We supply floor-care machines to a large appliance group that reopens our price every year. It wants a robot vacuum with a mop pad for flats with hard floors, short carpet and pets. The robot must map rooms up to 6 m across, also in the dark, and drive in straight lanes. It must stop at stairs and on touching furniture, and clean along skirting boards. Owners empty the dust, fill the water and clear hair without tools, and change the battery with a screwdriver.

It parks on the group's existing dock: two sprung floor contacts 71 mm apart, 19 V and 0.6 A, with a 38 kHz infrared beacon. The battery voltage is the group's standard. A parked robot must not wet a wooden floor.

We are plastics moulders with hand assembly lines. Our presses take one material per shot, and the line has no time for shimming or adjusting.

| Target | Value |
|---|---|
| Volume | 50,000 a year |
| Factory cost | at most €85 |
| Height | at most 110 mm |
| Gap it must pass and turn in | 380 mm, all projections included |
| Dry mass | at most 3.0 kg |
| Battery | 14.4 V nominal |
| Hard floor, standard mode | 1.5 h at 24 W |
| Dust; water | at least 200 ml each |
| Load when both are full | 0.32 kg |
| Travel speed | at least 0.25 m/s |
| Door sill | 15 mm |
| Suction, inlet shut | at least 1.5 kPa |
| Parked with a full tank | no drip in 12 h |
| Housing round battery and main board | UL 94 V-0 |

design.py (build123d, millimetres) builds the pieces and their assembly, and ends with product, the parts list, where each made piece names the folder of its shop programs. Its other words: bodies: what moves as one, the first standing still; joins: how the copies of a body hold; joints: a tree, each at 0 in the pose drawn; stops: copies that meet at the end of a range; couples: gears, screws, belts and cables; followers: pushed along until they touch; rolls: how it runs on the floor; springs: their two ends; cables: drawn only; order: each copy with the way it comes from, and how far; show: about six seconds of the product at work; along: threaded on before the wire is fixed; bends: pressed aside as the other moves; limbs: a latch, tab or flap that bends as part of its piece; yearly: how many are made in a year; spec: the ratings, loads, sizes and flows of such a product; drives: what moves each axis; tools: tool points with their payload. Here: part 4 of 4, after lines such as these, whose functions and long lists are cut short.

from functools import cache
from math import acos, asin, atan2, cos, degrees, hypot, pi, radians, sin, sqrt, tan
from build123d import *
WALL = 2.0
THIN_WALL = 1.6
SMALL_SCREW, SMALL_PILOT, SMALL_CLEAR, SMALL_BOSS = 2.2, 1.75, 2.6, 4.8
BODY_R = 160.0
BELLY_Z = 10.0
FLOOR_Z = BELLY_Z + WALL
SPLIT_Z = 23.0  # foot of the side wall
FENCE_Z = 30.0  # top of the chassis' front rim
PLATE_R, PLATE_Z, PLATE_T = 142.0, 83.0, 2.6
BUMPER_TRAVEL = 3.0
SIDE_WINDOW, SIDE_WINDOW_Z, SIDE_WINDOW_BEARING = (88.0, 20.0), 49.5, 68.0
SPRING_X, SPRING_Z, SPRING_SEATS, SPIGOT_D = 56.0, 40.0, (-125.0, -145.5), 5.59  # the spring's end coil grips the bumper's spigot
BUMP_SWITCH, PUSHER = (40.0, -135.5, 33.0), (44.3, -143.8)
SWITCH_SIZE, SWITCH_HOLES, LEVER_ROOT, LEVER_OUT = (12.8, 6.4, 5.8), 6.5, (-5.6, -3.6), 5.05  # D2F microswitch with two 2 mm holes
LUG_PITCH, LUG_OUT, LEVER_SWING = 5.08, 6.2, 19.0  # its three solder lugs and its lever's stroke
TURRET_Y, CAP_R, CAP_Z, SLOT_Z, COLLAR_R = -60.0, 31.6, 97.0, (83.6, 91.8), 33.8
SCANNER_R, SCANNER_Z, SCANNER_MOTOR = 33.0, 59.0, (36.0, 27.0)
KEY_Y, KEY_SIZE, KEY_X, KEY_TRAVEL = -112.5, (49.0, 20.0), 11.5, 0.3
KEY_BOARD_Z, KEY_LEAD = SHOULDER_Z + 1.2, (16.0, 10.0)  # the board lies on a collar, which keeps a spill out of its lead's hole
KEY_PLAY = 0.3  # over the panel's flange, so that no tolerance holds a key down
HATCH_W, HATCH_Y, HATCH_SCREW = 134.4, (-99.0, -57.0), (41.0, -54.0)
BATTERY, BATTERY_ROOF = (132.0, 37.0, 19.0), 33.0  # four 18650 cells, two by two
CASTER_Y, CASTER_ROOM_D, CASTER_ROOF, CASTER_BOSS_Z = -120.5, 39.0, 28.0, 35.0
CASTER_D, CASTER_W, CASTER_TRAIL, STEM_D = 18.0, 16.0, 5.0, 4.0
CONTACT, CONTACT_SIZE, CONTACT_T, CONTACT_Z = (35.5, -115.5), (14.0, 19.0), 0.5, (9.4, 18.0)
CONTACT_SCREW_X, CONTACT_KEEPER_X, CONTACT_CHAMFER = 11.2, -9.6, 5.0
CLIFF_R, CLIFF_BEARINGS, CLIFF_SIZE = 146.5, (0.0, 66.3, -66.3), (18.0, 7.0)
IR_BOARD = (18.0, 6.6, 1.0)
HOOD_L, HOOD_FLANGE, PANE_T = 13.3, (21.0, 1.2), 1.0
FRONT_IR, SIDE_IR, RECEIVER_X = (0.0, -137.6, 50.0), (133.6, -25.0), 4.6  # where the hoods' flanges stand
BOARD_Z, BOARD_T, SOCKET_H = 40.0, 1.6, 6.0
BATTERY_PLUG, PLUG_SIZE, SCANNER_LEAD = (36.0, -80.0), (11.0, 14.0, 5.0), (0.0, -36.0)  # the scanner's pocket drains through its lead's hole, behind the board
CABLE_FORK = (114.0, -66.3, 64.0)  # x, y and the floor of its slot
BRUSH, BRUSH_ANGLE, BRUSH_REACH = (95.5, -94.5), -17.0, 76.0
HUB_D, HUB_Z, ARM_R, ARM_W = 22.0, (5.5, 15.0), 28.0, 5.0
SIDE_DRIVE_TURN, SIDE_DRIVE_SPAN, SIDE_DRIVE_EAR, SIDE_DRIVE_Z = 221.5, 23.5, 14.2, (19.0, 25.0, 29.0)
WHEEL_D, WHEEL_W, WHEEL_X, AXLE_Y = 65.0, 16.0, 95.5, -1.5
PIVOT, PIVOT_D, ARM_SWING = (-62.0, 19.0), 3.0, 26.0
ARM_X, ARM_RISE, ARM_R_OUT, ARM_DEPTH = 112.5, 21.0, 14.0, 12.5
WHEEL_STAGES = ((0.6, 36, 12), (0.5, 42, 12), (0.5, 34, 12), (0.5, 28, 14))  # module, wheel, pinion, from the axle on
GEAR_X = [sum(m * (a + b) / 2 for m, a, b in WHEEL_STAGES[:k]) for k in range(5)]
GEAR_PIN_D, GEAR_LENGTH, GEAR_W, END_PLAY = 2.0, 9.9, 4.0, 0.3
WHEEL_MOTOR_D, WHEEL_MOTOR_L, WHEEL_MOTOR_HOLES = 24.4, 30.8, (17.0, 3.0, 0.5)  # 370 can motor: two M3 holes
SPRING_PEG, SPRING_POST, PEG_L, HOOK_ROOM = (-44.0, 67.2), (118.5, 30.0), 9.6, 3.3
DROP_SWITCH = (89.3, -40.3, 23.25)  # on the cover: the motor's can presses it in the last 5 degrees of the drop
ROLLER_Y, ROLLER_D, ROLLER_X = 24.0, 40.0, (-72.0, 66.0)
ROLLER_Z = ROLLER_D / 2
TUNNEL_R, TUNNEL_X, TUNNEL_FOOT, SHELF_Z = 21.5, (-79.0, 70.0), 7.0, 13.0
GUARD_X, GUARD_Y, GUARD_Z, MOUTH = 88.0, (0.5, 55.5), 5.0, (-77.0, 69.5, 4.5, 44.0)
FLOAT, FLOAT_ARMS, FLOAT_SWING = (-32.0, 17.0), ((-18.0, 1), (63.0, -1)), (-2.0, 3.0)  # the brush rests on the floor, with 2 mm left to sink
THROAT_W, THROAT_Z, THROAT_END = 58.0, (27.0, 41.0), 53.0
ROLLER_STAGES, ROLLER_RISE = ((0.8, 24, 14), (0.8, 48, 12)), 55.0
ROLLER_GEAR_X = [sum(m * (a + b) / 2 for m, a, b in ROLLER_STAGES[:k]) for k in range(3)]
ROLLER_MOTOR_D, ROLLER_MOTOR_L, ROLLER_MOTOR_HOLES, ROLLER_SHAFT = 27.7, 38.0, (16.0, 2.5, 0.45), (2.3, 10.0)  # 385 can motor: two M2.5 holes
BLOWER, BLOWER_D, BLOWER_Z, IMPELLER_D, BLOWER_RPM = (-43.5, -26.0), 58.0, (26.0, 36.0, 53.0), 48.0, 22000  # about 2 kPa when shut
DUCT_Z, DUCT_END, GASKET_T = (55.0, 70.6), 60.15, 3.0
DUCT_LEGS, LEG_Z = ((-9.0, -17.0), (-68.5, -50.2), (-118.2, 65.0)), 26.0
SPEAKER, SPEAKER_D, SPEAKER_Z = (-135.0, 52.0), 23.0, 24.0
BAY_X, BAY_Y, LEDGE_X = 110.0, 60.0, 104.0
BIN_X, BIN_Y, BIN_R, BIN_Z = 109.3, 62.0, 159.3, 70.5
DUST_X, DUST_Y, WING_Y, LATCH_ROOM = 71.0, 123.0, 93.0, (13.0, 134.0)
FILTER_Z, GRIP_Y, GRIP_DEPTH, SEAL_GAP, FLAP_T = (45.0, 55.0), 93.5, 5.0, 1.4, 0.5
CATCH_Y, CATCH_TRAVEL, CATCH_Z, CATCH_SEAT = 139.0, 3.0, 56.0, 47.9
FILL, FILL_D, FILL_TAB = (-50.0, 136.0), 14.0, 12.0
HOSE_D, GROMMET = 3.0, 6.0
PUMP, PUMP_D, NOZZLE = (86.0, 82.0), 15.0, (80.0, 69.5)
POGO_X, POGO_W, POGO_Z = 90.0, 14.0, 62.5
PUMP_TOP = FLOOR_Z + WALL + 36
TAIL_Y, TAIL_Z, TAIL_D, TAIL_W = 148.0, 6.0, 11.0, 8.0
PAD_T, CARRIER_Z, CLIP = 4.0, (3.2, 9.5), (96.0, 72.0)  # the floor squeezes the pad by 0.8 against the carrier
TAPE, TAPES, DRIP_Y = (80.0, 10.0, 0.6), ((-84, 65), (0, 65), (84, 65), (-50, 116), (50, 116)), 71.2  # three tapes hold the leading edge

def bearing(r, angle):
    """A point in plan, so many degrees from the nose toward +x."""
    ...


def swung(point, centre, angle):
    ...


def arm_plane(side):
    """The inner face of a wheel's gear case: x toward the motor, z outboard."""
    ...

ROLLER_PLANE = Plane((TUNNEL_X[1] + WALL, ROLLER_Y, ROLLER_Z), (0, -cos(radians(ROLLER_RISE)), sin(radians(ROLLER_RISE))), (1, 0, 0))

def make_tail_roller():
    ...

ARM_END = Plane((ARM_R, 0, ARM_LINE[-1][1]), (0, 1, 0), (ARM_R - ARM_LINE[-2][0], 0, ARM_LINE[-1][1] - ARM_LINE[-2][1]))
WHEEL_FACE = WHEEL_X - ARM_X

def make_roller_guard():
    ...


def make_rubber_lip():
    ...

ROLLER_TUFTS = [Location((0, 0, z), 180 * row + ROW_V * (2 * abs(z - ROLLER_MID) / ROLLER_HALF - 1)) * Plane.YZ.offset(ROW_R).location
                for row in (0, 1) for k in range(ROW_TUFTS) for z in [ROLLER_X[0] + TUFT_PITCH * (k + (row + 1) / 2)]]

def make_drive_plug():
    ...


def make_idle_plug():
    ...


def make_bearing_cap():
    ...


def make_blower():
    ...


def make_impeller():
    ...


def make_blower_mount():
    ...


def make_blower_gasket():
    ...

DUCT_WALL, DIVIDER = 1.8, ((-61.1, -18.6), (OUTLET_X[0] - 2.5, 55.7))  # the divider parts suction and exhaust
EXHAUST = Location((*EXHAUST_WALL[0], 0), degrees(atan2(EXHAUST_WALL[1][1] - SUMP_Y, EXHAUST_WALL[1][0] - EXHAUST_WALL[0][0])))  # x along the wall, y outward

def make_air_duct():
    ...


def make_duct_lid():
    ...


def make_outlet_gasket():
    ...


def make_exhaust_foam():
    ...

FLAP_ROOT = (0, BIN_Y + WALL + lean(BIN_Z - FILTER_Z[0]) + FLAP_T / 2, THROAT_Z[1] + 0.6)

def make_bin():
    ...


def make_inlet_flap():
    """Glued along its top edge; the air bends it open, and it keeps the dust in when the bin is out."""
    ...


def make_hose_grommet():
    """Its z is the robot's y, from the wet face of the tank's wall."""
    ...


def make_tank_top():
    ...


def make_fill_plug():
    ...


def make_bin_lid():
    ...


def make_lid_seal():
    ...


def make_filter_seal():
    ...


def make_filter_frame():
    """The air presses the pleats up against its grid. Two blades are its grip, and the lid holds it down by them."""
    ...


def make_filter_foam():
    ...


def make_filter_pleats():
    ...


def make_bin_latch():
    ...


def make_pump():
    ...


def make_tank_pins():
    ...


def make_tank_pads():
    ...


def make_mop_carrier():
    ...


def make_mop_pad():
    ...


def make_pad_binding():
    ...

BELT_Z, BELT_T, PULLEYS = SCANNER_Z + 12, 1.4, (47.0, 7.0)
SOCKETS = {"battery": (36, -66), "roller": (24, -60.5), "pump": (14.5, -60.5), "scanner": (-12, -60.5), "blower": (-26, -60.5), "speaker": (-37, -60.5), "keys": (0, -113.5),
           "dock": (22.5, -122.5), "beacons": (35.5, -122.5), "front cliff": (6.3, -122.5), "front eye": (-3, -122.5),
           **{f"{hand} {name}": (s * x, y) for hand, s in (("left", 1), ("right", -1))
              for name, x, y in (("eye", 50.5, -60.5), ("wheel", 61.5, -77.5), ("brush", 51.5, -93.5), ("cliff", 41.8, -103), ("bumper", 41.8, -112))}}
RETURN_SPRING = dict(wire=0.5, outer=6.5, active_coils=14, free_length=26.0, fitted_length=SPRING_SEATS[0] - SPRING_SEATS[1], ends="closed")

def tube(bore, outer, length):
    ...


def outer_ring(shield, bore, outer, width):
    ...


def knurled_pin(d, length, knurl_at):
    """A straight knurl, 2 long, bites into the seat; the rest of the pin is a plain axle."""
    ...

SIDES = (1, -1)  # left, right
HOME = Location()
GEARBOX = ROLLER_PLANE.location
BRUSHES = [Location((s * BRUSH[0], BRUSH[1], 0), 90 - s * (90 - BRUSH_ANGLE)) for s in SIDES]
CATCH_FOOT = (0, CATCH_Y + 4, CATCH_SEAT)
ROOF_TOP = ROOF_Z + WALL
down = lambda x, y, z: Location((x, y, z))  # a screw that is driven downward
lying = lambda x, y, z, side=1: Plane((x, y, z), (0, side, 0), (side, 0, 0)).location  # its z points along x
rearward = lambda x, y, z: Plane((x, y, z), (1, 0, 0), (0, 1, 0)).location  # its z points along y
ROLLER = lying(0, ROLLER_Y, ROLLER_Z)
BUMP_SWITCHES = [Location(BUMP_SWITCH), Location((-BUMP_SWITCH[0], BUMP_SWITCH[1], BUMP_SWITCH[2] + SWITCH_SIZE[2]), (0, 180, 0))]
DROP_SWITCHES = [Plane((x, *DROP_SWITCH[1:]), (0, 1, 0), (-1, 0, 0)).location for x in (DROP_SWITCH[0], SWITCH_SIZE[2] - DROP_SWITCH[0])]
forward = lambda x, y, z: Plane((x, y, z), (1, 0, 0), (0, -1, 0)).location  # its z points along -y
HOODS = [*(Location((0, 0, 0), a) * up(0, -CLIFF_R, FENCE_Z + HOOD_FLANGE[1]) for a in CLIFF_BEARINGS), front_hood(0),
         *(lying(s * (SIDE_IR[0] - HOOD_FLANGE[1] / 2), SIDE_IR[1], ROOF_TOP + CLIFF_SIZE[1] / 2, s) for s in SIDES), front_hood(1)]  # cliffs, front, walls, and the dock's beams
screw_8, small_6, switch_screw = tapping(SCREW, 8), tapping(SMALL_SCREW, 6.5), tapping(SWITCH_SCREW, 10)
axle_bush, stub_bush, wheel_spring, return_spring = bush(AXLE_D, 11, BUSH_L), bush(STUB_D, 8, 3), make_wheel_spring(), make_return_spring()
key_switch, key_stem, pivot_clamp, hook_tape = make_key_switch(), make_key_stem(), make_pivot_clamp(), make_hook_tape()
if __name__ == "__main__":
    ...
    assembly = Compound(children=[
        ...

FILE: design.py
        Location((ROLLER_X[1] - ROLLER_PLANE.origin.X, 0, 0)) * GEARBOX * make_drive_plug(),  # Drive plug-1
        lying(ROLLER_X[0], ROLLER_Y, ROLLER_Z, -1) * make_idle_plug(),  # Idle plug-1
        lying(ROLLER_X[0] + 3.5, ROLLER_Y, ROLLER_Z, -1) * knurled_pin(4, 12, 1),  # Roller pin-1
        lying(TUNNEL_X[0] - 4, ROLLER_Y, ROLLER_Z) * make_bearing_cap(),  # Bearing cap-1
        lying(TUNNEL_X[0] - 1.6, ROLLER_Y, ROLLER_Z) * outer_ring(5.7, 7.4, 9, 4),  # Idle bearing outer ring-1
        lying(TUNNEL_X[0] - 1.6, ROLLER_Y, ROLLER_Z) * tube(4, 5.6, 4),  # Idle bearing inner ring-1
        HOME * make_roller_guard(),  # Roller guard-1
        forward(0, MOUTH[3], 0) * make_rubber_lip(),  # Rubber lip-1
        Location(BLOWER) * make_blower_mount(),  # Blower mount-1
        HOME * make_blower(),  # Blower-1
        Location(BLOWER) * make_impeller(),  # Blower impeller-1
        Location((0, 0, DUCT_Z[0] - GASKET_T)) * make_blower_gasket(),  # Blower gasket-1
        HOME * make_air_duct(),  # Air duct-1
        HOME * make_duct_lid(),  # Duct lid-1

        *[down(x, y, LEG_Z + WALL) * screw_8 for x, y in DUCT_LEGS],  # Duct screw
        forward(0, DUCT_END + GASKET_T, 0) * make_outlet_gasket(),  # Outlet gasket-1
        EXHAUST * forward(0, -DUCT_WALL, 0) * make_exhaust_foam(),  # Exhaust foam-1
        Location((POGO_X, 0, 0)) * make_tank_pins(),  # Tank contact pins-1
        HOME * make_bin(),  # Bin-1
        HOME * make_inlet_flap(),  # Inlet flap-1
        rearward(PUMP[0], WING_Y + THIN_WALL, BIN_Z - GROMMET / 2) * make_hose_grommet(),  # Hose grommet-1
        HOME * make_tank_top(),  # Tank top-1
        Location(FILL) * make_fill_plug(),  # Fill plug-1
        HOME * make_bin_lid(),  # Bin lid-1
        Location((0, 0, BIN_Z - 3.6)) * make_lid_seal(),  # Lid seal-1
        HOME * make_filter_frame(),  # Filter frame-1
        Location((0, 0, FILTER_Z[1] - GASKET_T - 0.5)) * make_filter_seal(),  # Filter seal-1
        Location((0, 0, FILTER_Z[0])) * make_filter_foam(),  # Filter foam-1
        HOME * make_filter_pleats(),  # Filter pleats-1
        HOME * make_bin_latch(),  # Bin latch-1
        Location(CATCH_FOOT) * return_spring,  # Latch spring-1
        Location(PUMP) * make_pump(),  # Pump-1
        Location((POGO_X, 0, 0)) * make_tank_pads(),  # Tank contact pads-1
        lying(0, TAIL_Y, TAIL_Z) * make_tail_roller(),  # Tail roller-1
        lying(-7, TAIL_Y, TAIL_Z) * knurled_pin(GEAR_PIN_D, 14, 11.5),  # Tail pin-1
        HOME * make_mop_carrier(),  # Mop carrier-1
        *[Location((x, y, CARRIER_Z[0])) * hook_tape for x, y in TAPES],  # Hook and loop tape
        HOME * make_mop_pad(),  # Mop pad-1
        HOME * make_pad_binding(),  # Pad binding-1
    ])


def made(name, material, finish, **more):
    return {name: {"folder": name.lower().replace(" ", "_"), "material": material, "finish": finish, **more}}


def bought(what, *names, **more):
    return {name: {"bought": what, **more} for name in names}


def copies(name, *numbers):
    return [f"{name}-{n}" for n in numbers]


def each(name, count):
    return copies(name, *range(1, count + 1))


def put(names, way=None, travel=0, **more):
    return {"put": [names] if isinstance(names, str) else names, **({"from": list(way), "travel": travel} if way else {}), **more}


def hinge(name, on, at, axis, **more):
    return {"name": name, "type": "hinge", "on": on, "moves": name, "at": list(at), "axis": list(axis), **more}


def slide(name, on, at, axis, span, **more):
    return {"name": name, "type": "slide", "on": on, "moves": name, "at": list(at), "axis": list(axis), "range": span, **more}


def tapped(holes):
    apart, d, pitch = holes
    return [{"male": False, "d": d, "pitch": pitch, "from": [0, s * apart / 2, 0], "to": [0, s * apart / 2, -4]} for s in SIDES]


WHITE, BLACK, SMOKED, DARK_GLASS, NATURAL = "#f2f2f2 plastic", "#17181a plastic", "#35373b plastic", "#08080a plastic", "#ece6d4 plastic"
X, Y, Z, LEFT, FRONT, BELOW = (1, 0, 0), (0, 1, 0), (0, 0, 1), (-1, 0, 0), (0, -1, 0), (0, 0, -1)
HANDS = [("left", 1, 1), ("right", 2, -1)]  # name, number of the copy, sign of x
WHEEL_MOTOR = "brushed DC motor RS-370 12 V 5 W 5,100 rpm with magnetic encoder"
ROLLER_MOTOR = "brushed DC motor RS-385 14.4 V 12 W 8,200 rpm with suppression capacitor"
SIDE_MOTOR = "side brush gear motor 12 V 1 W 50:1 160 rpm with suppression capacitor and split snap shaft"
SCANNER = "360 degree laser scanner module 5 V 1.5 W with spindle motor and speed encoder"
BLOWER_UNIT = "brushless DC suction motor with impeller and scroll, 14.4 V 25 W 22,000 rpm, with its driver and Hall sensor"
MICROSWITCH, TACT_SWITCH = "subminiature lever microswitch 30 V 0.1 A", "SMD tactile switch 5.2 x 5.2 x 2.5"

pieces = {
    **{k: v for name in ("Chassis", "Top frame", "Battery hatch", "Bumper", "Bumper strip", "Left wheel cover", "Right wheel cover", "Roller guard") for k, v in made(name, "ABS V0", WHITE).items()},
    **{k: v for name in ("Top plate", "Mop carrier") for k, v in made(name, "ABS", WHITE).items()},
    **{k: v for name in ("Wheel", "Roller core", "Drive plug", "Idle plug", "Filter frame") for k, v in made(name, "ABS", BLACK).items()},
    **{k: v for name in ("Roller housing", "Port frame", "Sensor hood") for k, v in made(name, "ABS V0", BLACK).items()},
    **{k: v for name in ("Left gear case", "Right gear case", "Gear lid", "Roller gear case", "Roller gear lid", "Pivot clamp", "Axle gear") for k, v in made(name, "PA6-GF30", BLACK).items()},
    **{k: v for name in ("Front window", "Side window", "Cliff window") for k, v in made(name, "PC V0", DARK_GLASS).items()},
    **{k: v for name in ("Bin", "Tank top", "Bin lid") for k, v in made(name, "ABS", SMOKED).items()},
    **{k: v for name in ("First gear", "Third gear", "Roller cluster gear") for k, v in made(name, "acetal (POM)", WHITE).items()},
    **{k: v for name in ("Second gear", "Socket gear") for k, v in made(name, "PA6", NATURAL).items()},
    **{k: v for name in ("Caster swivel", "Bearing cap", "Bin latch") for k, v in made(name, "acetal (POM)", BLACK).items()},
    **{k: v for name in ("Caster roller", "Tail roller") for k, v in made(name, "PA6", BLACK).items()},
    **{k: v for name in ("Air duct", "Duct lid") for k, v in made(name, "ABS V0", "#9a9a98 plastic").items()},
    **{k: v for name in ("Bellows", "Blower mount", "Fill plug", "Hose grommet") for k, v in made(name, "silicone", "black rubber").items()},
    **{k: v for name in ("Battery pad", "Blower gasket", "Outlet gasket", "Exhaust foam", "Filter foam", "Lid seal", "Filter seal") for k, v in made(name, "foam", "dark grey foam").items()},
    **made("Inlet flap", "rubber NR", "black rubber"),
    **{k: v for name in ("Main board", "Key board", "Infrared board") for k, v in made(name, "FR4", "green plastic").items()},
    **made("Turret cap", "PC-ABS", "#77797c plastic"), **made("Cap disc", "aluminium 5052-H32", "aluminium"), **made("Key panel", "PC", WHITE), **made("Brush hub", "PP", WHITE),
    **made("Charging plate", "brass C260", "nickel"), **made("Caster stem", "cold-heading steel C10C", "zinc steel"), **made("Felt washer", "felt", "grey felt"),
    **made("Tyre", "rubber NR", "black rubber"), **made("Rubber lip", "rubber NR", "black rubber"), **made("Roller blade", "rubber NR", "black rubber"), **made("Mop pad", "fabric", "#b4b2b0 fabric"), **made("Wheel spring", "spring steel", "steel"),
    **{name: {"folder": "return_spring", "material": "stainless steel 304", "finish": "stainless steel"} for name in ("Bumper spring", "Latch spring")},
    **bought("TAPPING 2.6x8", "Frame screw", "Board screw", "Hatch screw", "Side drive screw", "Cover screw", "Wheel screw", "Flange screw", "Duct screw"),
    **bought("TAPPING 2.2x6.5", "Plate screw", "Cap screw", "Scanner screw", "Key board screw", "Strip screw", "Terminal screw", "Gear lid screw", "Clamp screw", "Roller lid screw"),
    **bought("thread-forming screw with washer head 2.2 x 6.5", "Spring screw", "Peg screw", "Keeper screw", finish="zinc steel", grams=0.3,
             threads=[{"male": True, "d": SMALL_SCREW, "pitch": -0.8, "from": [0, 0, 0], "to": [0, 0, -6.5]}]),
    **bought("TAPPING 2x10", "Bumper switch screw", "Drop switch screw"), **bought("ISO7045 M3x5", "Wheel motor screw"), **bought("ISO7045 M2.5x5", "Roller motor screw"),  # the motors' screws have a thread-locking patch
    **{name: {"bought": f"knurled stainless steel pin {size}", "finish": "stainless steel", "grams": grams}
       for name, size, grams in (("Tail pin", "2 x 14", 0.35), ("Caster pin", "2 x 24", 0.6), ("Pivot pin", "3 x 35", 1.9), ("Float pin", "3 x 8", 0.45), ("Roller pin", "4 x 12", 1.2))},
    **bought("ISO2338 2x14", "Gear pin"), **bought("ISO2338 3x14", "Cluster pin"), **bought("DIN6799 3.2", "Caster clip"),
    **bought("BEARING 6800", "Drive bearing outer ring", "Drive bearing inner ring"), **bought("BEARING 684", "Idle bearing outer ring", "Idle bearing inner ring"),
    **bought("sintered bronze bush 8 x 11 x 6", "Axle bush", material="sintered bronze", finish="bronze", grams=1.8),
    **bought("sintered bronze bush 5 x 8 x 3", "Stub bush", material="sintered bronze", finish="bronze", grams=0.6),
    **bought("nylon motor pinion m0.5 14 teeth, bore 1.95", "Wheel pinion", material="PA6", finish=NATURAL, grams=0.2),
    **bought("brass motor pinion m0.8 12 teeth", "Roller pinion", material="brass C360", finish="brass", grams=2.6),
    **bought(WHEEL_MOTOR, "Wheel motor", finish="zinc steel", grams=53, threads=tapped(WHEEL_MOTOR_HOLES)), **bought(WHEEL_MOTOR, "Wheel motor shaft", finish="steel", grams=3),
    **bought(ROLLER_MOTOR, "Roller motor", finish="zinc steel", grams=79, threads=tapped(ROLLER_MOTOR_HOLES)), **bought(ROLLER_MOTOR, "Roller motor shaft", finish="steel", grams=1.2),
    **bought(SIDE_MOTOR, "Side brush gear motor", finish=BLACK, grams=42), **bought(SIDE_MOTOR, "Side brush shaft", material="acetal (POM)", finish=WHITE, grams=3),
    **bought(SCANNER, "Scanner base", finish=BLACK, grams=94), **bought(SCANNER, "Scanner head", finish=BLACK, grams=55), **bought(SCANNER, "Scanner pulley", finish=BLACK, grams=0.6),
    **bought(SCANNER, "Scanner belt", material="rubber NBR", finish="black rubber", grams=0.5),
    **bought(BLOWER_UNIT, "Blower", finish=BLACK, grams=110), **bought(BLOWER_UNIT, "Blower impeller", finish=BLACK, grams=15),
    **bought(MICROSWITCH, "Bumper switch", "Drop switch", finish=BLACK, grams=0.6),
    **bought(MICROSWITCH, "Bumper switch lever", "Drop switch lever", material="stainless spring steel 301", finish="stainless steel", grams=0.08),
    **bought("infrared receiver TSOP38238, 38 kHz, 3.3 V", "Dock receiver", finish=BLACK, grams=0.3),
    **bought(TACT_SWITCH, "Key switch", finish=BLACK, grams=0.1), **bought(TACT_SWITCH, "Key stem", finish=BLACK, grams=0.01),
    **bought("lithium-ion battery pack 14.4 V 2.6 Ah, four 18650 cells with protection, thermistor and latching plug", "Battery pack", finish="blue plastic", grams=200),
    **bought("loudspeaker 23 mm 8 ohm 1 W", "Speaker", finish=BLACK, grams=6), **bought("micro diaphragm water pump 5 V 0.5 W with anti-siphon valve, opening at 3 kPa", "Pump", finish=WHITE, grams=16),
    **bought("two-pole pogo pin connector 2 A", "Tank contact pins", finish=BLACK, grams=1.5), **bought("two-pole contact pad block 2 A", "Tank contact pads", finish=BLACK, grams=1.5),
    **bought("nylon bristle tuft 0.15 x 55", "Bristle tuft", material="PA6", finish="#a9a9a9 plastic", grams=0.2, flexible=True),
    **bought("nylon bristle tuft 0.2 x 11", "Roller tuft", material="PA6", finish="#2b2f33 plastic", grams=0.04),
    **bought("pleated HEPA filter medium H11", "Filter pleats", material="felt", finish="white felt", grams=4),
    **bought("self-adhesive hook and loop tape 10 wide", "Hook and loop tape", material="fabric", finish="white fabric", grams=0.4),
    **bought("polyester binding tape", "Pad binding", material="fabric", finish="#c9c7c5 fabric", grams=3),
}

bodies = {
    "frame": ["Chassis-1"],
    "bumper": ["Bumper-1", "Bumper strip-1", "Front window-1", *each("Side window", 2), *each("Strip screw", 6)],
    "keys": ["Key panel-1", *each("Key stem", 2)],
    "scanner": ["Scanner head-1"], "scanner motor": ["Scanner pulley-1"], "fan": ["Blower impeller-1"],
    "caster swivel": ["Caster swivel-1", "Caster stem-1", "Caster clip-1", "Caster pin-1"], "caster roller": ["Caster roller-1"],
    "roller float": ["Roller housing-1", *each("Float pin", 2), "Roller gear case-1", *each("Flange screw", 2), "Roller gear lid-1", *each("Roller lid screw", 4), "Roller motor-1",
                     *each("Roller motor screw", 2), "Cluster pin-1", "Drive bearing outer ring-1", "Bearing cap-1", "Idle bearing outer ring-1", "Roller guard-1", "Rubber lip-1"],  # the sleeve of the bellows grips the throat and goes with it, and the fold takes up the way
    "roller": ["Roller core-1", *each("Roller blade", 2), *each("Roller tuft", len(ROLLER_TUFTS)), "Drive plug-1", "Idle plug-1", "Roller pin-1", "Idle bearing inner ring-1", "Socket gear-1", "Drive bearing inner ring-1"],
    "roller cluster": ["Roller cluster gear-1"], "roller rotor": ["Roller motor shaft-1", "Roller pinion-1"],
    "bin": ["Bin-1", "Inlet flap-1", "Hose grommet-1", "Tank top-1", "Fill plug-1", "Latch spring-1", "Pump-1", "Tank contact pads-1", "Tail pin-1", "Mop carrier-1", *each("Hook and loop tape", len(TAPES)), "Mop pad-1", "Pad binding-1"],
    "bin lid": ["Bin lid-1", "Lid seal-1"], "filter": ["Filter frame-1", "Filter seal-1", "Filter foam-1", "Filter pleats-1"], "bin latch": ["Bin latch-1"], "tail roller": ["Tail roller-1"],
}
on_gearbox = lambda x: tuple(ROLLER_PLANE.from_local_coords((x, 0, 7)))
FLAP_OPEN, HATCH_TILT = 75, 12
BIN_OUT = {"bin latch": -CATCH_TRAVEL, "bin": 110}
joints = [
    slide("bumper", "frame", (0, -BODY_R, SPRING_Z), Y, [0, BUMPER_TRAVEL]),  # it also yaws by 1.2 degrees when one side is struck, and presses that side's switch alone
    slide("keys", "frame", (0, KEY_Y, PLATE_Z), Z, [-KEY_TRAVEL, KEY_PLAY], holds_by="hand"),  # the panel rests on the switches, whose domes bring it back; it rocks onto one of them
    hinge("scanner", "frame", (0, TURRET_Y, BELT_Z), Z), hinge("scanner motor", "frame", (SCANNER_MOTOR[0], TURRET_Y + SCANNER_MOTOR[1], BELT_Z), Z),
    hinge("fan", "frame", (*BLOWER, BLOWER_Z[1]), Z),
    hinge("caster swivel", "frame", (0, CASTER_Y, CASTER_ROOF), Z), hinge("caster roller", "caster swivel", (0, CASTER_Y + CASTER_TRAIL, CASTER_D / 2), X),
    hinge("roller float", "frame", (0, *FLOAT), X, range=list(FLOAT_SWING), lifted=True, holds_by="load"), hinge("roller", "roller float", (0, ROLLER_Y, ROLLER_Z), X),
    hinge("roller cluster", "roller float", on_gearbox(ROLLER_GEAR_X[1]), X), hinge("roller rotor", "roller float", on_gearbox(ROLLER_GEAR_X[2]), X),
    slide("bin", "frame", (0, BIN_Y, SPLIT_Z), Y, [0, BIN_OUT["bin"]], comes_out=True, after={"bin latch": -CATCH_TRAVEL}),
    slide("bin latch", "bin", (0, CATCH_Y, CATCH_Z), Z, [-CATCH_TRAVEL, 0]),
    slide("bin lid", "bin", (0, 100, BIN_Z), Z, [0, 45], comes_out=True, holds_by=["Lid seal-1", "Bin-1"], after=BIN_OUT),
    slide("filter", "bin", (0, 100, FILTER_Z[0]), Z, [0, 30], comes_out=True, holds_by=["Filter seal-1", "Bin-1"], after={**BIN_OUT, "bin lid": 45}),
    hinge("tail roller", "bin", (0, TAIL_Y, TAIL_Z), X),
]
stops = [
    {"joint": "bumper", "at": 0, "between": ["Bumper strip-1", "Chassis-1"]}, {"joint": "bumper", "at": BUMPER_TRAVEL, "between": ["Bumper-1", "Chassis-1"]},
    {"joint": "keys", "at": KEY_PLAY, "between": ["Key panel-1", "Top plate-1"]}, {"joint": "keys", "at": -KEY_TRAVEL, "between": ["Key stem-1", "Key switch-1"]},
    {"joint": "roller float", "at": FLOAT_SWING[0], "between": ["Roller housing-1", "Chassis-1"]}, {"joint": "roller float", "at": FLOAT_SWING[1], "between": ["Roller gear case-1", "Top frame-1"]},
    {"joint": "bin latch", "at": 0, "between": ["Bin latch-1", "Tank top-1"]}, {"joint": "bin latch", "at": -CATCH_TRAVEL, "between": ["Bin latch-1", "Bin-1"]},
    {"joint": "bin", "at": 0, "between": ["Bin-1", "Chassis-1"]},
]
limbs = [{"name": "flap", "of": "Inlet flap-1", "box": [[-40, BIN_Y, THROAT_Z[0] - 3], [40, BIN_Y + 5, FLAP_ROOT[2]]], "at": list(FLAP_ROOT), "axis": list(X), "range": [0, FLAP_OPEN]}]
couples = [
    {"follows": "scanner motor", "drive": "scanner", "between": ["Scanner head-1", "Scanner pulley-1"], "belt": "Scanner belt-1"},
    {"follows": "roller cluster", "drive": "roller", "ratio": -ROLLER_STAGES[0][1] / ROLLER_STAGES[0][2], "between": ["Roller cluster gear-1", "Socket gear-1"]},
    {"follows": "roller rotor", "drive": "roller cluster", "ratio": -ROLLER_STAGES[1][1] / ROLLER_STAGES[1][2], "between": ["Roller pinion-1", "Roller cluster gear-1"]},
]
drives = [
    {"joint": "roller", "by": ["Roller motor-1", "Roller motor shaft-1"], "rated": 0.06, "peak": 0.25, "speed": 1200 * 6},
    {"joint": "scanner", "by": ["Scanner base-1", "Scanner pulley-1"], "rated": 0.003, "peak": 0.01, "speed": 300 * 6},
    {"joint": "fan", "by": ["Blower-1", "Blower impeller-1"], "rated": 0.008, "peak": 0.02, "speed": BLOWER_RPM * 6},
]
springs = [{"copy": "Latch spring-1", "from": ["bin", list(CATCH_FOOT)], "to": ["bin latch", [*CATCH_FOOT[:2], CATCH_SEAT + RETURN_SPRING["fitted_length"]]]}]
ON_HOODS = [*([f"Infrared board-{n}", f"Cliff window-{n}"] for n in (1, 2, 3)), *([c] for c in copies("Infrared board", 4, 5, 6)), each("Dock receiver", 2)]
joins = [
    ["Cap disc-1", "Turret cap-1", "glue"], ["Front window-1", "Bumper-1", "glue"], ["Speaker-1", "Chassis-1", "glue"], ["Battery pad-1", "Battery hatch-1", "glue"],
    *([c, "Bumper-1", "glue"] for c in each("Side window", 2)), *([c, "Key board-1", "solder"] for c in each("Key switch", 2)),
    *([c, "Chassis-1", "glue"] for c in (*each("Sensor hood", len(HOODS)), *each("Felt washer", 2), "Tank contact pins-1")),
    *([c, f"Sensor hood-{n}", "glue"] for n, parts in enumerate(ON_HOODS, 1) for c in parts),
    ["Caster stem-1", "Caster swivel-1", "press"], ["Caster pin-1", "Caster swivel-1", "press"], ["Caster clip-1", "Caster stem-1", "snap"],
    *([c, "Roller housing-1", "press"] for c in each("Float pin", 2)), ["Port frame-1", "Bellows-1", "snap"], ["Roller guard-1", "Roller housing-1", "snap"], ["Rubber lip-1", "Roller guard-1", "glue"],
    # The cluster pin is borne at both ends, by case and lid.
    ["Cluster pin-1", "Roller gear case-1", "press"], ["Drive bearing outer ring-1", "Roller gear case-1", "press"], ["Socket gear-1", "Drive bearing inner ring-1", "press"],
    ["Roller pinion-1", "Roller motor shaft-1", "press"], ["Idle bearing outer ring-1", "Bearing cap-1", "press"], ["Roller pin-1", "Idle bearing inner ring-1", "press"], ["Roller pin-1", "Idle plug-1", "press"],
    *([c, "Roller core-1", "glue"] for c in ("Drive plug-1", "Idle plug-1", *each("Roller blade", 2))), *([c, "Roller core-1", "press"] for c in each("Roller tuft", len(ROLLER_TUFTS))),  # a wire staple anchors each tuft
    ["Blower mount-1", "Chassis-1", "press"], ["Blower-1", "Blower mount-1", "press"], ["Duct lid-1", "Air duct-1", "weld"],  # duct and tank are welded ultrasonically
    *([c, "Air duct-1", "glue"] for c in ("Blower gasket-1", "Outlet gasket-1", "Exhaust foam-1")),
    ["Tank top-1", "Bin-1", "weld"], ["Fill plug-1", "Tank top-1", "snap"], ["Inlet flap-1", "Bin-1", "glue"], ["Lid seal-1", "Bin lid-1", "glue"],
    ["Filter pleats-1", "Filter frame-1", "glue"], ["Filter seal-1", "Filter frame-1", "glue"], ["Filter foam-1", "Filter frame-1", "press"],
    ["Pump-1", "Bin-1", "glue"], ["Tank contact pads-1", "Bin-1", "glue"], ["Tail pin-1", "Bin-1", "press"], ["Mop carrier-1", "Bin-1", "snap"], ["Pad binding-1", "Mop pad-1", "sew"],
    *(j for c in each("Hook and loop tape", len(TAPES)) for j in ([c, "Mop carrier-1", "glue"], [c, "Mop pad-1", "sew"])),  # the pad clings to the hooks and peels off for washing; no thread
]
modules, brushes, followers = [], [], []
for hand, n, s in HANDS:
    one = lambda *names: [f"{name}-{n}" for name in names]
    some = lambda name, count: copies(name, *range((n - 1) * count + 1, n * count + 1))
    case, cover, arm, outward, inward = f"{hand.title()} gear case-1", f"{hand.title()} wheel cover-1", f"{hand} arm", (s, 0, 0), (-s, 0, 0)
    train = [f"{hand} {name}" for name in ("wheel", "third gear", "second gear", "first gear", "rotor")]
    gears = one("Axle gear", "Third gear", "Second gear", "First gear", "Wheel pinion")
    bodies |= {arm: [case, *one("Gear lid", "Axle bush", "Stub bush", "Wheel motor", "Peg screw"), *some("Gear lid screw", 4), *some("Gear pin", 3), *some("Wheel motor screw", 2)],
               **{name: [gear] for name, gear in zip(train, gears)}, f"{hand} brush": [*one("Brush hub", "Side brush shaft"), *some("Bristle tuft", 3)]}
    bodies[train[0]] += one("Wheel", "Tyre", "Wheel screw")
    bodies[train[4]] += one("Wheel motor shaft")
    joints += [hinge(arm, "frame", (s * ARM_X, *PIVOT), X, range=[-ARM_SWING, 0], lifted=True), hinge(f"{hand} brush", "frame", (s * BRUSH[0], BRUSH[1], HUB_Z[1]), Z),
               *(hinge(name, arm, tuple(arm_plane(s).from_local_coords((x, 0, 7 if x else WHEEL_FACE + WHEEL_W / 2))), X) for name, x in zip(train, GEAR_X))]
    for kind, places, presser in (("Bumper", BUMP_SWITCHES, "Bumper-1"), ("Drop", DROP_SWITCHES, f"Wheel motor-{n}")):
        lever = f"{hand} {kind.lower()} switch"
        bodies[lever] = one(f"{kind} switch lever")
        joints += [hinge(lever, "frame", (places[n - 1] * Location((*LEVER_ROOT, SWITCH_SIZE[2] / 2))).position, Plane(places[n - 1]).z_dir, range=[0, LEVER_SWING])]
        followers += [{"joint": lever, "between": [*bodies[lever], presser], "toward": -1}]
    stops += [{"joint": arm, "at": 0, "between": [case, "Chassis-1"]}, {"joint": arm, "at": -ARM_SWING, "between": [case, cover]}]
    couples += [{"follows": train[k + 1], "drive": train[k], "ratio": -big / small, "between": [gears[k + 1], gears[k]]} for k, (m, big, small) in enumerate(WHEEL_STAGES)]
    drives += [{"joint": train[0], "by": one("Wheel motor", "Wheel motor shaft"), "rated": 0.15, "peak": 0.6, "speed": 85 * 6},
               {"joint": f"{hand} brush", "by": one("Side brush gear motor", "Side brush shaft"), "rated": 0.03, "peak": 0.1, "speed": 160 * 6}]
    springs += [{"copy": f"Wheel spring-{n}", "from": [arm, [s * SPRING_POST[0], SPRING_PEG[0] + SMALL_BOSS / 2 - 0.05, SPRING_PEG[1]]], "to": ["frame", [s * SPRING_POST[0], SPRING_POST[1] - SMALL_BOSS / 2 + 0.05, SPRING_PEG[1]]]},
                {"copy": f"Bumper spring-{n}", "from": ["frame", [s * SPRING_X, SPRING_SEATS[0], SPRING_Z]], "to": ["bumper", [s * SPRING_X, SPRING_SEATS[1], SPRING_Z]]}]
    # The gears' pins and the bushes are shut in between case and lid; the press only holds them until the lid is on.
    joins += [*([c, case, "press"] for c in (*some("Gear pin", 3), *one("Axle bush"))), [*one("Stub bush", "Gear lid"), "press"], [*one("Pivot pin"), cover, "press"], [*one("Tyre", "Wheel"), "press"],
              [*one("Wheel pinion", "Wheel motor shaft"), "press"], [*one("Brush hub", "Side brush shaft"), "snap"], *([c, *one("Brush hub"), "press"] for c in some("Bristle tuft", 3))]  # a wire staple anchors each tuft
    modules += [{"group": f"{hand} lid", "steps": [put(one("Gear lid")), put(one("Stub bush"), inward, 10)]},
                {"group": f"{hand} tyred wheel", "steps": [put(one("Wheel")), put(one("Tyre"), inward, 25)]},
                {"group": f"{hand} cover", "steps": [put(cover), put(one("Drop switch", "Drop switch lever"), Z, 20), put(some("Drop switch screw", 2), inward, 15)]},
                {"group": f"{hand} module", "steps": [
                    put(case), put([*one("Axle bush"), *some("Gear pin", 3)], outward, 25), put(one("Wheel motor", "Wheel motor shaft"), inward, 40), put(some("Wheel motor screw", 2), outward, 20),
                    put(one("Wheel pinion", "Axle gear", "Second gear"), outward, 35), put(one("Third gear", "First gear"), outward, 20), put(f"@{hand} lid", outward, 15), put([*some("Gear lid screw", 4), *one("Peg screw")], outward, 15),
                    put(f"@{hand} tyred wheel", inward, 50), put(one("Wheel screw"), inward, 20), put(f"@{hand} cover", BELOW, 40), put(one("Pivot pin"), outward, 60)]},
                put(f"@{hand} module", BELOW, 80), put(some("Cover screw", 3), BELOW, 20)]
    brushes += [{"group": f"{hand} side brush", "steps": [put(one("Brush hub")), *(put(c, tuple(Plane(BRUSHES[n - 1] * Location((0, 0, 0), a) * ARM_END.location).z_dir), 8) for c, a in zip(some("Bristle tuft", 3), (0, 120, 240)))]},
                put(f"@{hand} side brush", BELOW, 20)]

# Teeth, pins and thrust lands in the three gear cases get a grease that is safe for plastics (PAO with PTFE, NLGI 2) before the lids go on
order = [
    put("Chassis-1"),
    {"group": "caster", "steps": [put("Caster swivel-1"), put("Caster stem-1", Z, 15), put("Caster roller-1", BELOW, 25), put("Caster pin-1", X, 35)]},
    put("@caster", BELOW, 40), put("Caster clip-1", LEFT, 8),
    put([*each("Charging plate", 2), "Speaker-1", "Tank contact pins-1", "Blower mount-1"], Z, 70), put([*each("Terminal screw", 2), *each("Keeper screw", 2)], Z, 60),
    *(step for n, (hood, parts) in enumerate(zip(HOODS, ON_HOODS), 1) for step in (
        {"group": f"sensor {n}", "steps": [put(f"Sensor hood-{n}"), *(put(c, tuple(Plane(hood).z_dir * (1 if "window" in c else -1)), 8) for c in parts)]}, put(f"@sensor {n}", Z, 60))),
    *(put([f"Bumper switch-{n}", f"Bumper switch lever-{n}"], Z, 45) for n in (1, 2)), put(each("Bumper switch screw", 2), Z, 45),
    *modules, put(each("Wheel spring", 2), Z, 15), put(each("Spring screw", 2), Z, 15),
    *(put([f"Side brush gear motor-{n}", f"Side brush shaft-{n}"], Z, 65) for n in (1, 2)), put(each("Side drive screw", 4), Z, 55), put(each("Felt washer", 2), BELOW, 15),
    {"group": "roller unit", "steps": [
        put("Roller gear case-1"), put(["Drive bearing outer ring-1", "Drive bearing inner ring-1"], X, 20), put("Cluster pin-1", X, 20), put(["Roller motor-1", "Roller motor shaft-1"], LEFT, 30),
        put(each("Roller motor screw", 2), X, 20), put(["Roller pinion-1", "Socket gear-1"], X, 20), put("Roller cluster gear-1", X, 20), put("Roller gear lid-1", X, 10), put(each("Roller lid screw", 4), X, 15),
        put("Roller housing-1", LEFT, 50), put(each("Flange screw", 2), LEFT, 20), put("Float pin-1", X, 12), put("Float pin-2", LEFT, 12), put("Bellows-1", Y, 15), put("Port frame-1", Y, 10)]},
    put("@roller unit", Z, 80), put(each("Pivot clamp", 2), Z, 60), put(each("Clamp screw", 4), Z, 60),
    put(["Blower-1", "Blower impeller-1"], Z, 55),
    {"group": "duct", "steps": [put("Air duct-1"), put("Exhaust foam-1", Z, 40), put("Duct lid-1", Z, 10), put("Blower gasket-1", BELOW, 35), put("Outlet gasket-1", Y, 10)]},
    put("@duct", Z, 55), put(each("Duct screw", 3), Z, 55), put("Main board-1", Z, 40), put(each("Board screw", 6), Z, 40),
    {"group": "top", "steps": [
        put("Top frame-1"), put(["Scanner base-1", "Scanner head-1", "Scanner pulley-1", "Scanner belt-1"], Z, 30), put(each("Scanner screw", 4), Z, 40), put("Turret cap-1", Z, 25), put(each("Cap screw", 3), Z, 25),
        put("Cap disc-1", Z, 5), put("Key board-1", Z, 10), *(put([f"Key switch-{n}", f"Key stem-{n}"], Z, 10) for n in (1, 2)), put(each("Key board screw", 2), Z, 15), put("Key panel-1", Z, 10),
        put("Top plate-1", Z, 30), put(each("Plate screw", 6), BELOW, 60)]},
    {"group": "filter cartridge", "steps": [put("Filter frame-1"), put("Filter pleats-1", BELOW, 15), put("Filter foam-1", BELOW, 15), put("Filter seal-1", Z, 20)]},
    {"group": "sealed lid", "steps": [put("Bin lid-1"), put("Lid seal-1", BELOW, 8)]},
    {"group": "bin and tank", "steps": [
        put("Bin-1"), put("Tail roller-1", BELOW, 15), put("Tail pin-1", X, 30), put(["Pump-1", "Tank contact pads-1", "Latch spring-1", "Inlet flap-1", "Hose grommet-1"], Z, 60), put("Bin latch-1", Z, 25), put("Tank top-1", Z, 12),
        put("Fill plug-1", Z, 12), put("@filter cartridge", Z, 35), put("@sealed lid", Z, 12)]},
    put("@bin and tank", Y, 110),
    put("@top", Z, 60), put(each("Frame screw", 8), BELOW, 70),
    {"group": "bumper shell", "steps": [put("Bumper-1"), put(each("Bumper spring", 2), Y, 10), put("Front window-1", Y, 20), *(put(f"Side window-{n}", (*bearing(-1, s * SIDE_WINDOW_BEARING), 0), 20) for hand, n, s in HANDS)]},
    put("@bumper shell", FRONT, 170), put("Bumper strip-1", BELOW, 25), put(each("Strip screw", 6), BELOW, 25),
    put("Battery pack-1", BELOW, 35), {"group": "hatch", "steps": [put("Battery hatch-1"), put("Battery pad-1", Z, 10)]},
    put("@hatch", turn={"at": [0, HATCH_Y[0], BELLY_Z + 0.5], "axis": list(X), "angle": -HATCH_TILT}, path=[[0, 4 * cos(radians(HATCH_TILT)), -4 * sin(radians(HATCH_TILT))], [0, 0, -15]]), put(each("Hatch screw", 2), BELOW, 20),
    {"group": "brush roller", "steps": [
        put("Roller core-1"), *(put(f"Roller tuft-{n}", tuple(Plane(ROLLER * place).z_dir), 6) for n, place in enumerate(ROLLER_TUFTS, 1)),
        put("Roller blade-1", Z, 8), put("Roller blade-2", BELOW, 8), put("Drive plug-1", X, 12), put("Idle plug-1", LEFT, 12),
        put("Roller pin-1", LEFT, 15), put(["Idle bearing outer ring-1", "Idle bearing inner ring-1"], LEFT, 10), put("Bearing cap-1", LEFT, 10)]},
    put("@brush roller", path=[[-5.4, 0, 0], [0, 0, -45]]),
    {"group": "guard", "steps": [put("Roller guard-1"), put("Rubber lip-1", BELOW, 10)]}, put("@guard", BELOW, 25), *brushes,
    {"group": "mop", "steps": [put("Mop carrier-1"), put(each("Hook and loop tape", len(TAPES)), BELOW, 5), put("Mop pad-1", BELOW, 5), put("Pad binding-1", BELOW, 8)]},
    put("@mop", BELOW, 20),
]


def loom(d, colours, *corners, on="frame", to=None, bend=3.8):
    """Cores side by side along straight runs with round corners; to: the point and the way at which they reach a moving body."""
    corners, colours = [Vector(c) for c in corners], colours.split()
    ways = [(b - a).normalized() for a, b in zip(corners, corners[1:])]
    pitch = 2.0 if len(colours) == 2 else 1.06 * d  # twin leads run 2 mm apart
    spread = pitch / 2 / sin(pi / len(colours)) if colours[1:] else 0
    carried = lambda side, before, after: side.rotate(Axis((0, 0, 0), before.cross(after)), before.get_angle(after))
    listed = lambda body, at, way: [body, [round(v, 2) for v in at], [round(v, 3) for v in way]]
    cores = []
    for k, colour in enumerate(colours):
        side = Plane((0, 0, 0), z_dir=ways[0]).x_dir.rotate(Axis((0, 0, 0), ways[0]), 360 * k / len(colours)) * spread
        through = [listed(on, corners[0] + side, ways[0])]
        for corner, before, after in zip(corners[1:], ways, ways[1:]):
            run = (bend * d + spread) * tan(radians(before.get_angle(after)) / 2)
            through.append(listed(on, corner - before * run + side, before))
            side = carried(side, before, after)
            through.append(listed(on, corner + after * run + side, after))
        through.append(listed(on, corners[-1] + side, ways[-1]))
        if to:
            body, at, way = to
            through.append(listed(body, at + carried(side, ways[-1], Vector(way)), way))
        cores.append({"d": d, "finish": colour if colour == "clear" else f"{colour} plastic", "through": through})
    return cores

def from_socket(name, height, along=(0, 0)):
    x, y = SOCKETS[name][0] + along[0], SOCKETS[name][1] + along[1]
    return (x, y, BOARD_Z + BOARD_T + SOCKET_H), (x, y, height)


def over(x, y, height, end):
    return (x, y, height), (x, y, end)


# Rails: battery, 14.4 V, through an 8 A fuse and a MOSFET that the start key closes and the controller holds: 1.7 A in standard mode, 3.6 A at full power, 6.5 A for the moment of a jam, 80 microamps when off;
# 5 V 2 A from the step-down converter, which the battery or the dock feeds; 3.3 V 0.5 A from the regulator; dock, 19 V 0.6 A, into a BQ24650 charger that also revives a flat pack.
# Battery and its thermistor: three 18 AWG leads from its plug to the 10 A VH socket, with a loop that lets the pack out through the hatch to be unplugged. Charging plates: one lead each, under the terminal screw.
# Wheel motors, 12 V: a DRV8871 bridge each, which limits the current to 0.6 A and so the torque to 0.6 N m. Their encoders: two counter inputs. Both share a six-core loom; the drop switch has a twin lead to the same eight-pole socket.
# Roller motor, 0.8 A, 3 A jammed, on an XH socket, and side brush motors, 0.1 A: an AO3400A, a flyback diode and a shunt; two leads each.
# Suction motor, 1.7 A: its own driver, with a speed input and a Hall output; four-core loom.
# Scanner, 5 V 0.3 A: an AO3401A for its supply, an AO3400A for its motor, and the serial input of the navigation processor; five-core loom.
# The looms of scanner and keys have 150 mm loops: they are plugged in while the top is held over the chassis.
# Pump, 5 V 0.1 A: an AO3400A; twin lead to the pogo pins, and from the pads to the pump; a divider on its return tells the navigation processor that the bin is in. Speaker: PAM8302A amplifier, twin lead.
# Cliff, wall and front sensors: one AO3401A for the emitters and six analogue inputs; a three-core loom each. Dock receivers: two inputs, three leads each. Bumper switches: two inputs, twin leads. Keys: five-core loom.
# There is no stop button: either key, a dropped wheel or a lost floor stops the drives, and the controller's watchdog lets the gates fall.
SIGNAL, WIRE, POWER = 0.9, 1.2, 1.9
PLUG_Z = BATTERY_ROOF + PLUG_SIZE[2] - 1.4
in_fork = lambda x, level: (x, CABLE_FORK[1], CABLE_FORK[2] + 2.2 * level)
TWIN, SENSOR = "red black", "red black white"
CLIFF_PADS = FENCE_Z + HOOD_FLANGE[1] + IR_BOARD[2]
EYE_BACK = HOOD_FLANGE[1] / 2 + IR_BOARD[2] + 1.1
BATTERY_MOUTH = (SOCKETS["battery"][1] + 13.4, BOARD_Z + BOARD_T + 3.6)  # the VH socket lies on its side
motor_tail = ROLLER_PLANE.from_local_coords((ROLLER_GEAR_X[2], 0, -ROLLER_MOTOR_L))
cables = [
    *(core for colour, dx in (("red", 3.96), ("white", 0), ("black", -3.96)) for x in [BATTERY_PLUG[0] + dx]
      for core in loom(POWER, colour, (x, BATTERY_PLUG[1] + PLUG_SIZE[1] / 2, PLUG_Z), *over(x, -18, PLUG_Z, 51), (x, -30, 51), (x, -42, BATTERY_MOUTH[1]), (x, *BATTERY_MOUTH), bend=3.5)),
    *loom(SIGNAL, "red black white orange yellow", *from_socket("scanner", 52.5), *over(3, -48, 52.5, 21), *over(3, -12, 21, 50), *over(*SCANNER_LEAD, 50, SCANNER_Z)),
    *loom(SIGNAL, "red white black yellow blue", *from_socket("keys", 53), *over(30, -106, 53, 62), (-34, -103, 62), (-34, KEY_Y, 62), *over(0, KEY_Y, 62, KEY_BOARD_Z - SOCKET_H)),
    *loom(WIRE, "red black blue yellow", *from_socket("blower", 53.5), *over(-9, -48.2, 53.5, 42), (-19.1, -41.7, 42)),
    *loom(SIGNAL, SENSOR, *from_socket("front cliff", 68), *over(15.5, -CLIFF_R, 68, 41), *over(0, -CLIFF_R, 41, CLIFF_PADS)),
    *loom(SIGNAL, SENSOR, *from_socket("front eye", 53.5), (0, -131, 53.5), (0, FRONT_IR[1] + EYE_BACK - 1.1, 53.5)),
    *(core for s in SIDES for core in loom(SIGNAL, SENSOR, *from_socket("beacons", 70.8, (3 * s, 0)), (20, -129 - 2 * s, 70.8), *over(s * RECEIVER_X, FRONT_IR[1] + 2, 70.8, 66.3))),
    *loom(SIGNAL, TWIN, *from_socket("speaker", 52.3), (-44, -68, 52.3), in_fork(-70, 2), in_fork(-134.5, 2), *over(-134.5, 32, in_fork(0, 2)[2], SPEAKER_Z + 1.5), (-134.5, SPEAKER[1] - SPEAKER_D / 2, SPEAKER_Z + 1.5)),
    *loom(SIGNAL, TWIN, *from_socket("pump", 53), (14.5, -14, 53), (24, 17, POGO_Z), (40, 32, POGO_Z), (POGO_X, 44, POGO_Z), (POGO_X, BAY_Y - 5, POGO_Z)),
    *loom(SIGNAL, TWIN, (POGO_X, BIN_Y + 4, POGO_Z), *over(POGO_X + 1, PUMP[1], POGO_Z, PUMP_TOP), on="bin"),
    # water: from the tank to the pump, and on to the nozzle over the mop; the nozzle lies below the tank, and a sprung valve in the pump's outlet shuts the line while the pump rests
    *loom(HOSE_D, "clear", *over(PUMP[0], PUMP[1] + 3.6, BIN_Z - 2.3, PUMP_TOP + 5)[::-1], *over(PUMP[0], 108, BIN_Z - 2.3, 21), on="bin", bend=3.5),
    *loom(HOSE_D, "clear", *over(PUMP[0], PUMP[1] - 3.6, 67, PUMP_TOP + 5)[::-1], *over(104.8, 68, 67, 46), (*NOZZLE, 28), (*NOZZLE, FLOOR_Z + WALL + 6), on="bin", bend=3.5),
]
for colour, k in (("red", -1), ("black", 1)):
    cables += [*loom(WIRE, colour, *from_socket("roller", 53.5, (-k, 0)), (SOCKETS["roller"][0] - k, -40, 53.5), (14 - 2 * k, -24, 48), to=("roller float", motor_tail + Vector(0, 7 * k, 0), X)),
               *loom(WIRE, colour, *from_socket("dock", 57, (k, 0)), *over(k * (CONTACT[0] + CONTACT_SCREW_X + 0.7), CONTACT[1] - 3.5, 57, CONTACT_Z[1] + CONTACT_T))]
for hand, n, s in HANDS:
    encoder = lambda out: arm_plane(s).from_local_coords((GEAR_X[4], -s * out, -WHEEL_MOTOR_L - 2.7))
    motor, cliff_pads = swung((BRUSH[0] + SIDE_DRIVE_SPAN, BRUSH[1]), BRUSH, SIDE_DRIVE_TURN), bearing(CLIFF_R, s * CLIFF_BEARINGS[1])
    cables += [
        *loom(SIGNAL, "red black brown orange yellow white", *from_socket(f"{hand} wheel", 56, (0, 2)), (s * 66, -66, 61), (s * 68, -60, 65), to=(f"{hand} arm", encoder(10.7), encoder(0) - encoder(1))),
        *(core for colour, k in (("blue", -1), ("black", 1)) for x, y, z in [(s * (79 - 0.7 * k), DROP_SWITCH[1] + k * LUG_PITCH, DROP_SWITCH[2] - LUG_OUT + 1)]
          for core in loom(SIGNAL, colour, *from_socket(f"{hand} wheel", ROOF_TOP + 3, (0, -6 - k)), *over(x, -61.5, ROOF_TOP + 3, z), (x, y, z), (s * (DROP_SWITCH[0] - SWITCH_SIZE[2] + 2), y, z))),
        *(core for colour, k in (("red", 1), ("black", -1)) for core in loom(WIRE, colour, *from_socket(f"{hand} brush", 63, (s * k, 0)), *over(s * (motor[0] + 3 * k), motor[1] + 6 * k, 63, SIDE_DRIVE_Z[2] + 26))),
        *loom(SIGNAL, SENSOR, *from_socket(f"{hand} cliff", 65.3), (s * 90, -80, 65.3), in_fork(s * 106, 0.6), in_fork(s * 121, 0.6), *over(*cliff_pads, 65.3, CLIFF_PADS)),
        *loom(SIGNAL, SENSOR, *from_socket(f"{hand} eye", 71.5), (s * 85, -60.5, 71.5), in_fork(s * 100, 3.4), in_fork(s * (SIDE_IR[0] - EYE_BACK), 3.4), *over(s * (SIDE_IR[0] - EYE_BACK), SIDE_IR[1], 71.5, ROOF_TOP + CLIFF_SIZE[1] / 2)),
        *(core for colour, k in (("blue", 1), ("black", -1))
          for core in loom(SIGNAL, colour, *from_socket(f"{hand} bumper", 53 + k, (0, k)), *over(s * (BUMP_SWITCH[0] + k * LUG_PITCH), BUMP_SWITCH[1] + LUG_OUT - 1, 53 + k, BUMP_SWITCH[2] + SWITCH_SIZE[2] - 2))),
    ]

product = {
    "name": "Robot vacuum with mop pad",
    "yearly": 50000,
    "pieces": pieces,
    "bodies": bodies,
    "joins": joins,
    "joints": joints,
    "stops": stops,
    "limbs": limbs,
    "bends": [["Bellows-1", "Bin-1"], ["Bellows-1", "Roller housing-1"]],
    "couples": couples,
    "drives": drives,
    "tools": [{"on": "Bin-1", "at": [0, 120, 40], "payload_kg": 0.32}],  # a full tank and a full dust room
    "springs": springs,
    "followers": followers,
    "rolls": {"along": list(FRONT), "wheels": [["left wheel", "Tyre-1"], ["right wheel", "Tyre-2"], ["caster roller", "Caster roller-1"]]},
    "cables": cables,
    "order": order,
    "show": [
        {"move": {"keys": -KEY_TRAVEL}, "seconds": 0.3}, {"move": {"keys": 0, "scanner": 360, "fan": 1440, "flap": FLAP_OPEN}, "seconds": 0.7},
        {"move": {"roll": 260, "left brush": -1080, "right brush": 1080, "roller": 2160, "scanner": 1800, "fan": 7200}, "seconds": 3, "steady": True},
        {"move": {"bumper": BUMPER_TRAVEL, "roller float": FLOAT_SWING[1], "scanner": 2160}, "seconds": 0.4},
        {"move": {"roll": 120, "bumper": 0, "roller float": 0, "caster swivel": 180, "left brush": -1800, "right brush": 1800, "roller": 3240, "scanner": 2880, "fan": 10800}, "seconds": 1.6},
    ],
    # Power and hours are those of standard mode on a hard floor: blower 9 W, roller 6, wheels 3, side brushes 2, scanner and logic 4. At full power on carpet it takes 52 W, for 0.7 hours.
    "spec": {"size": [339, 322, 97], "grams": 2600, "volts": 14.4, "watts": 24, "run_hours": 1.5,
             "flows": [{"of": "air", "in": [0, THROAT_END - 3, sum(THROAT_Z) / 2], "out": [0, DUST_Y - 30, FILTER_Z[0] - 5], "open": {"flap": FLAP_OPEN}, "bore": 12},  # throat to the filter
                       {"of": "air", "in": [0, DUST_Y - 40, FILTER_Z[1] + 5], "out": [-130, 52, 50], "bore": 8}]},  # filter to the exhaust foam
}
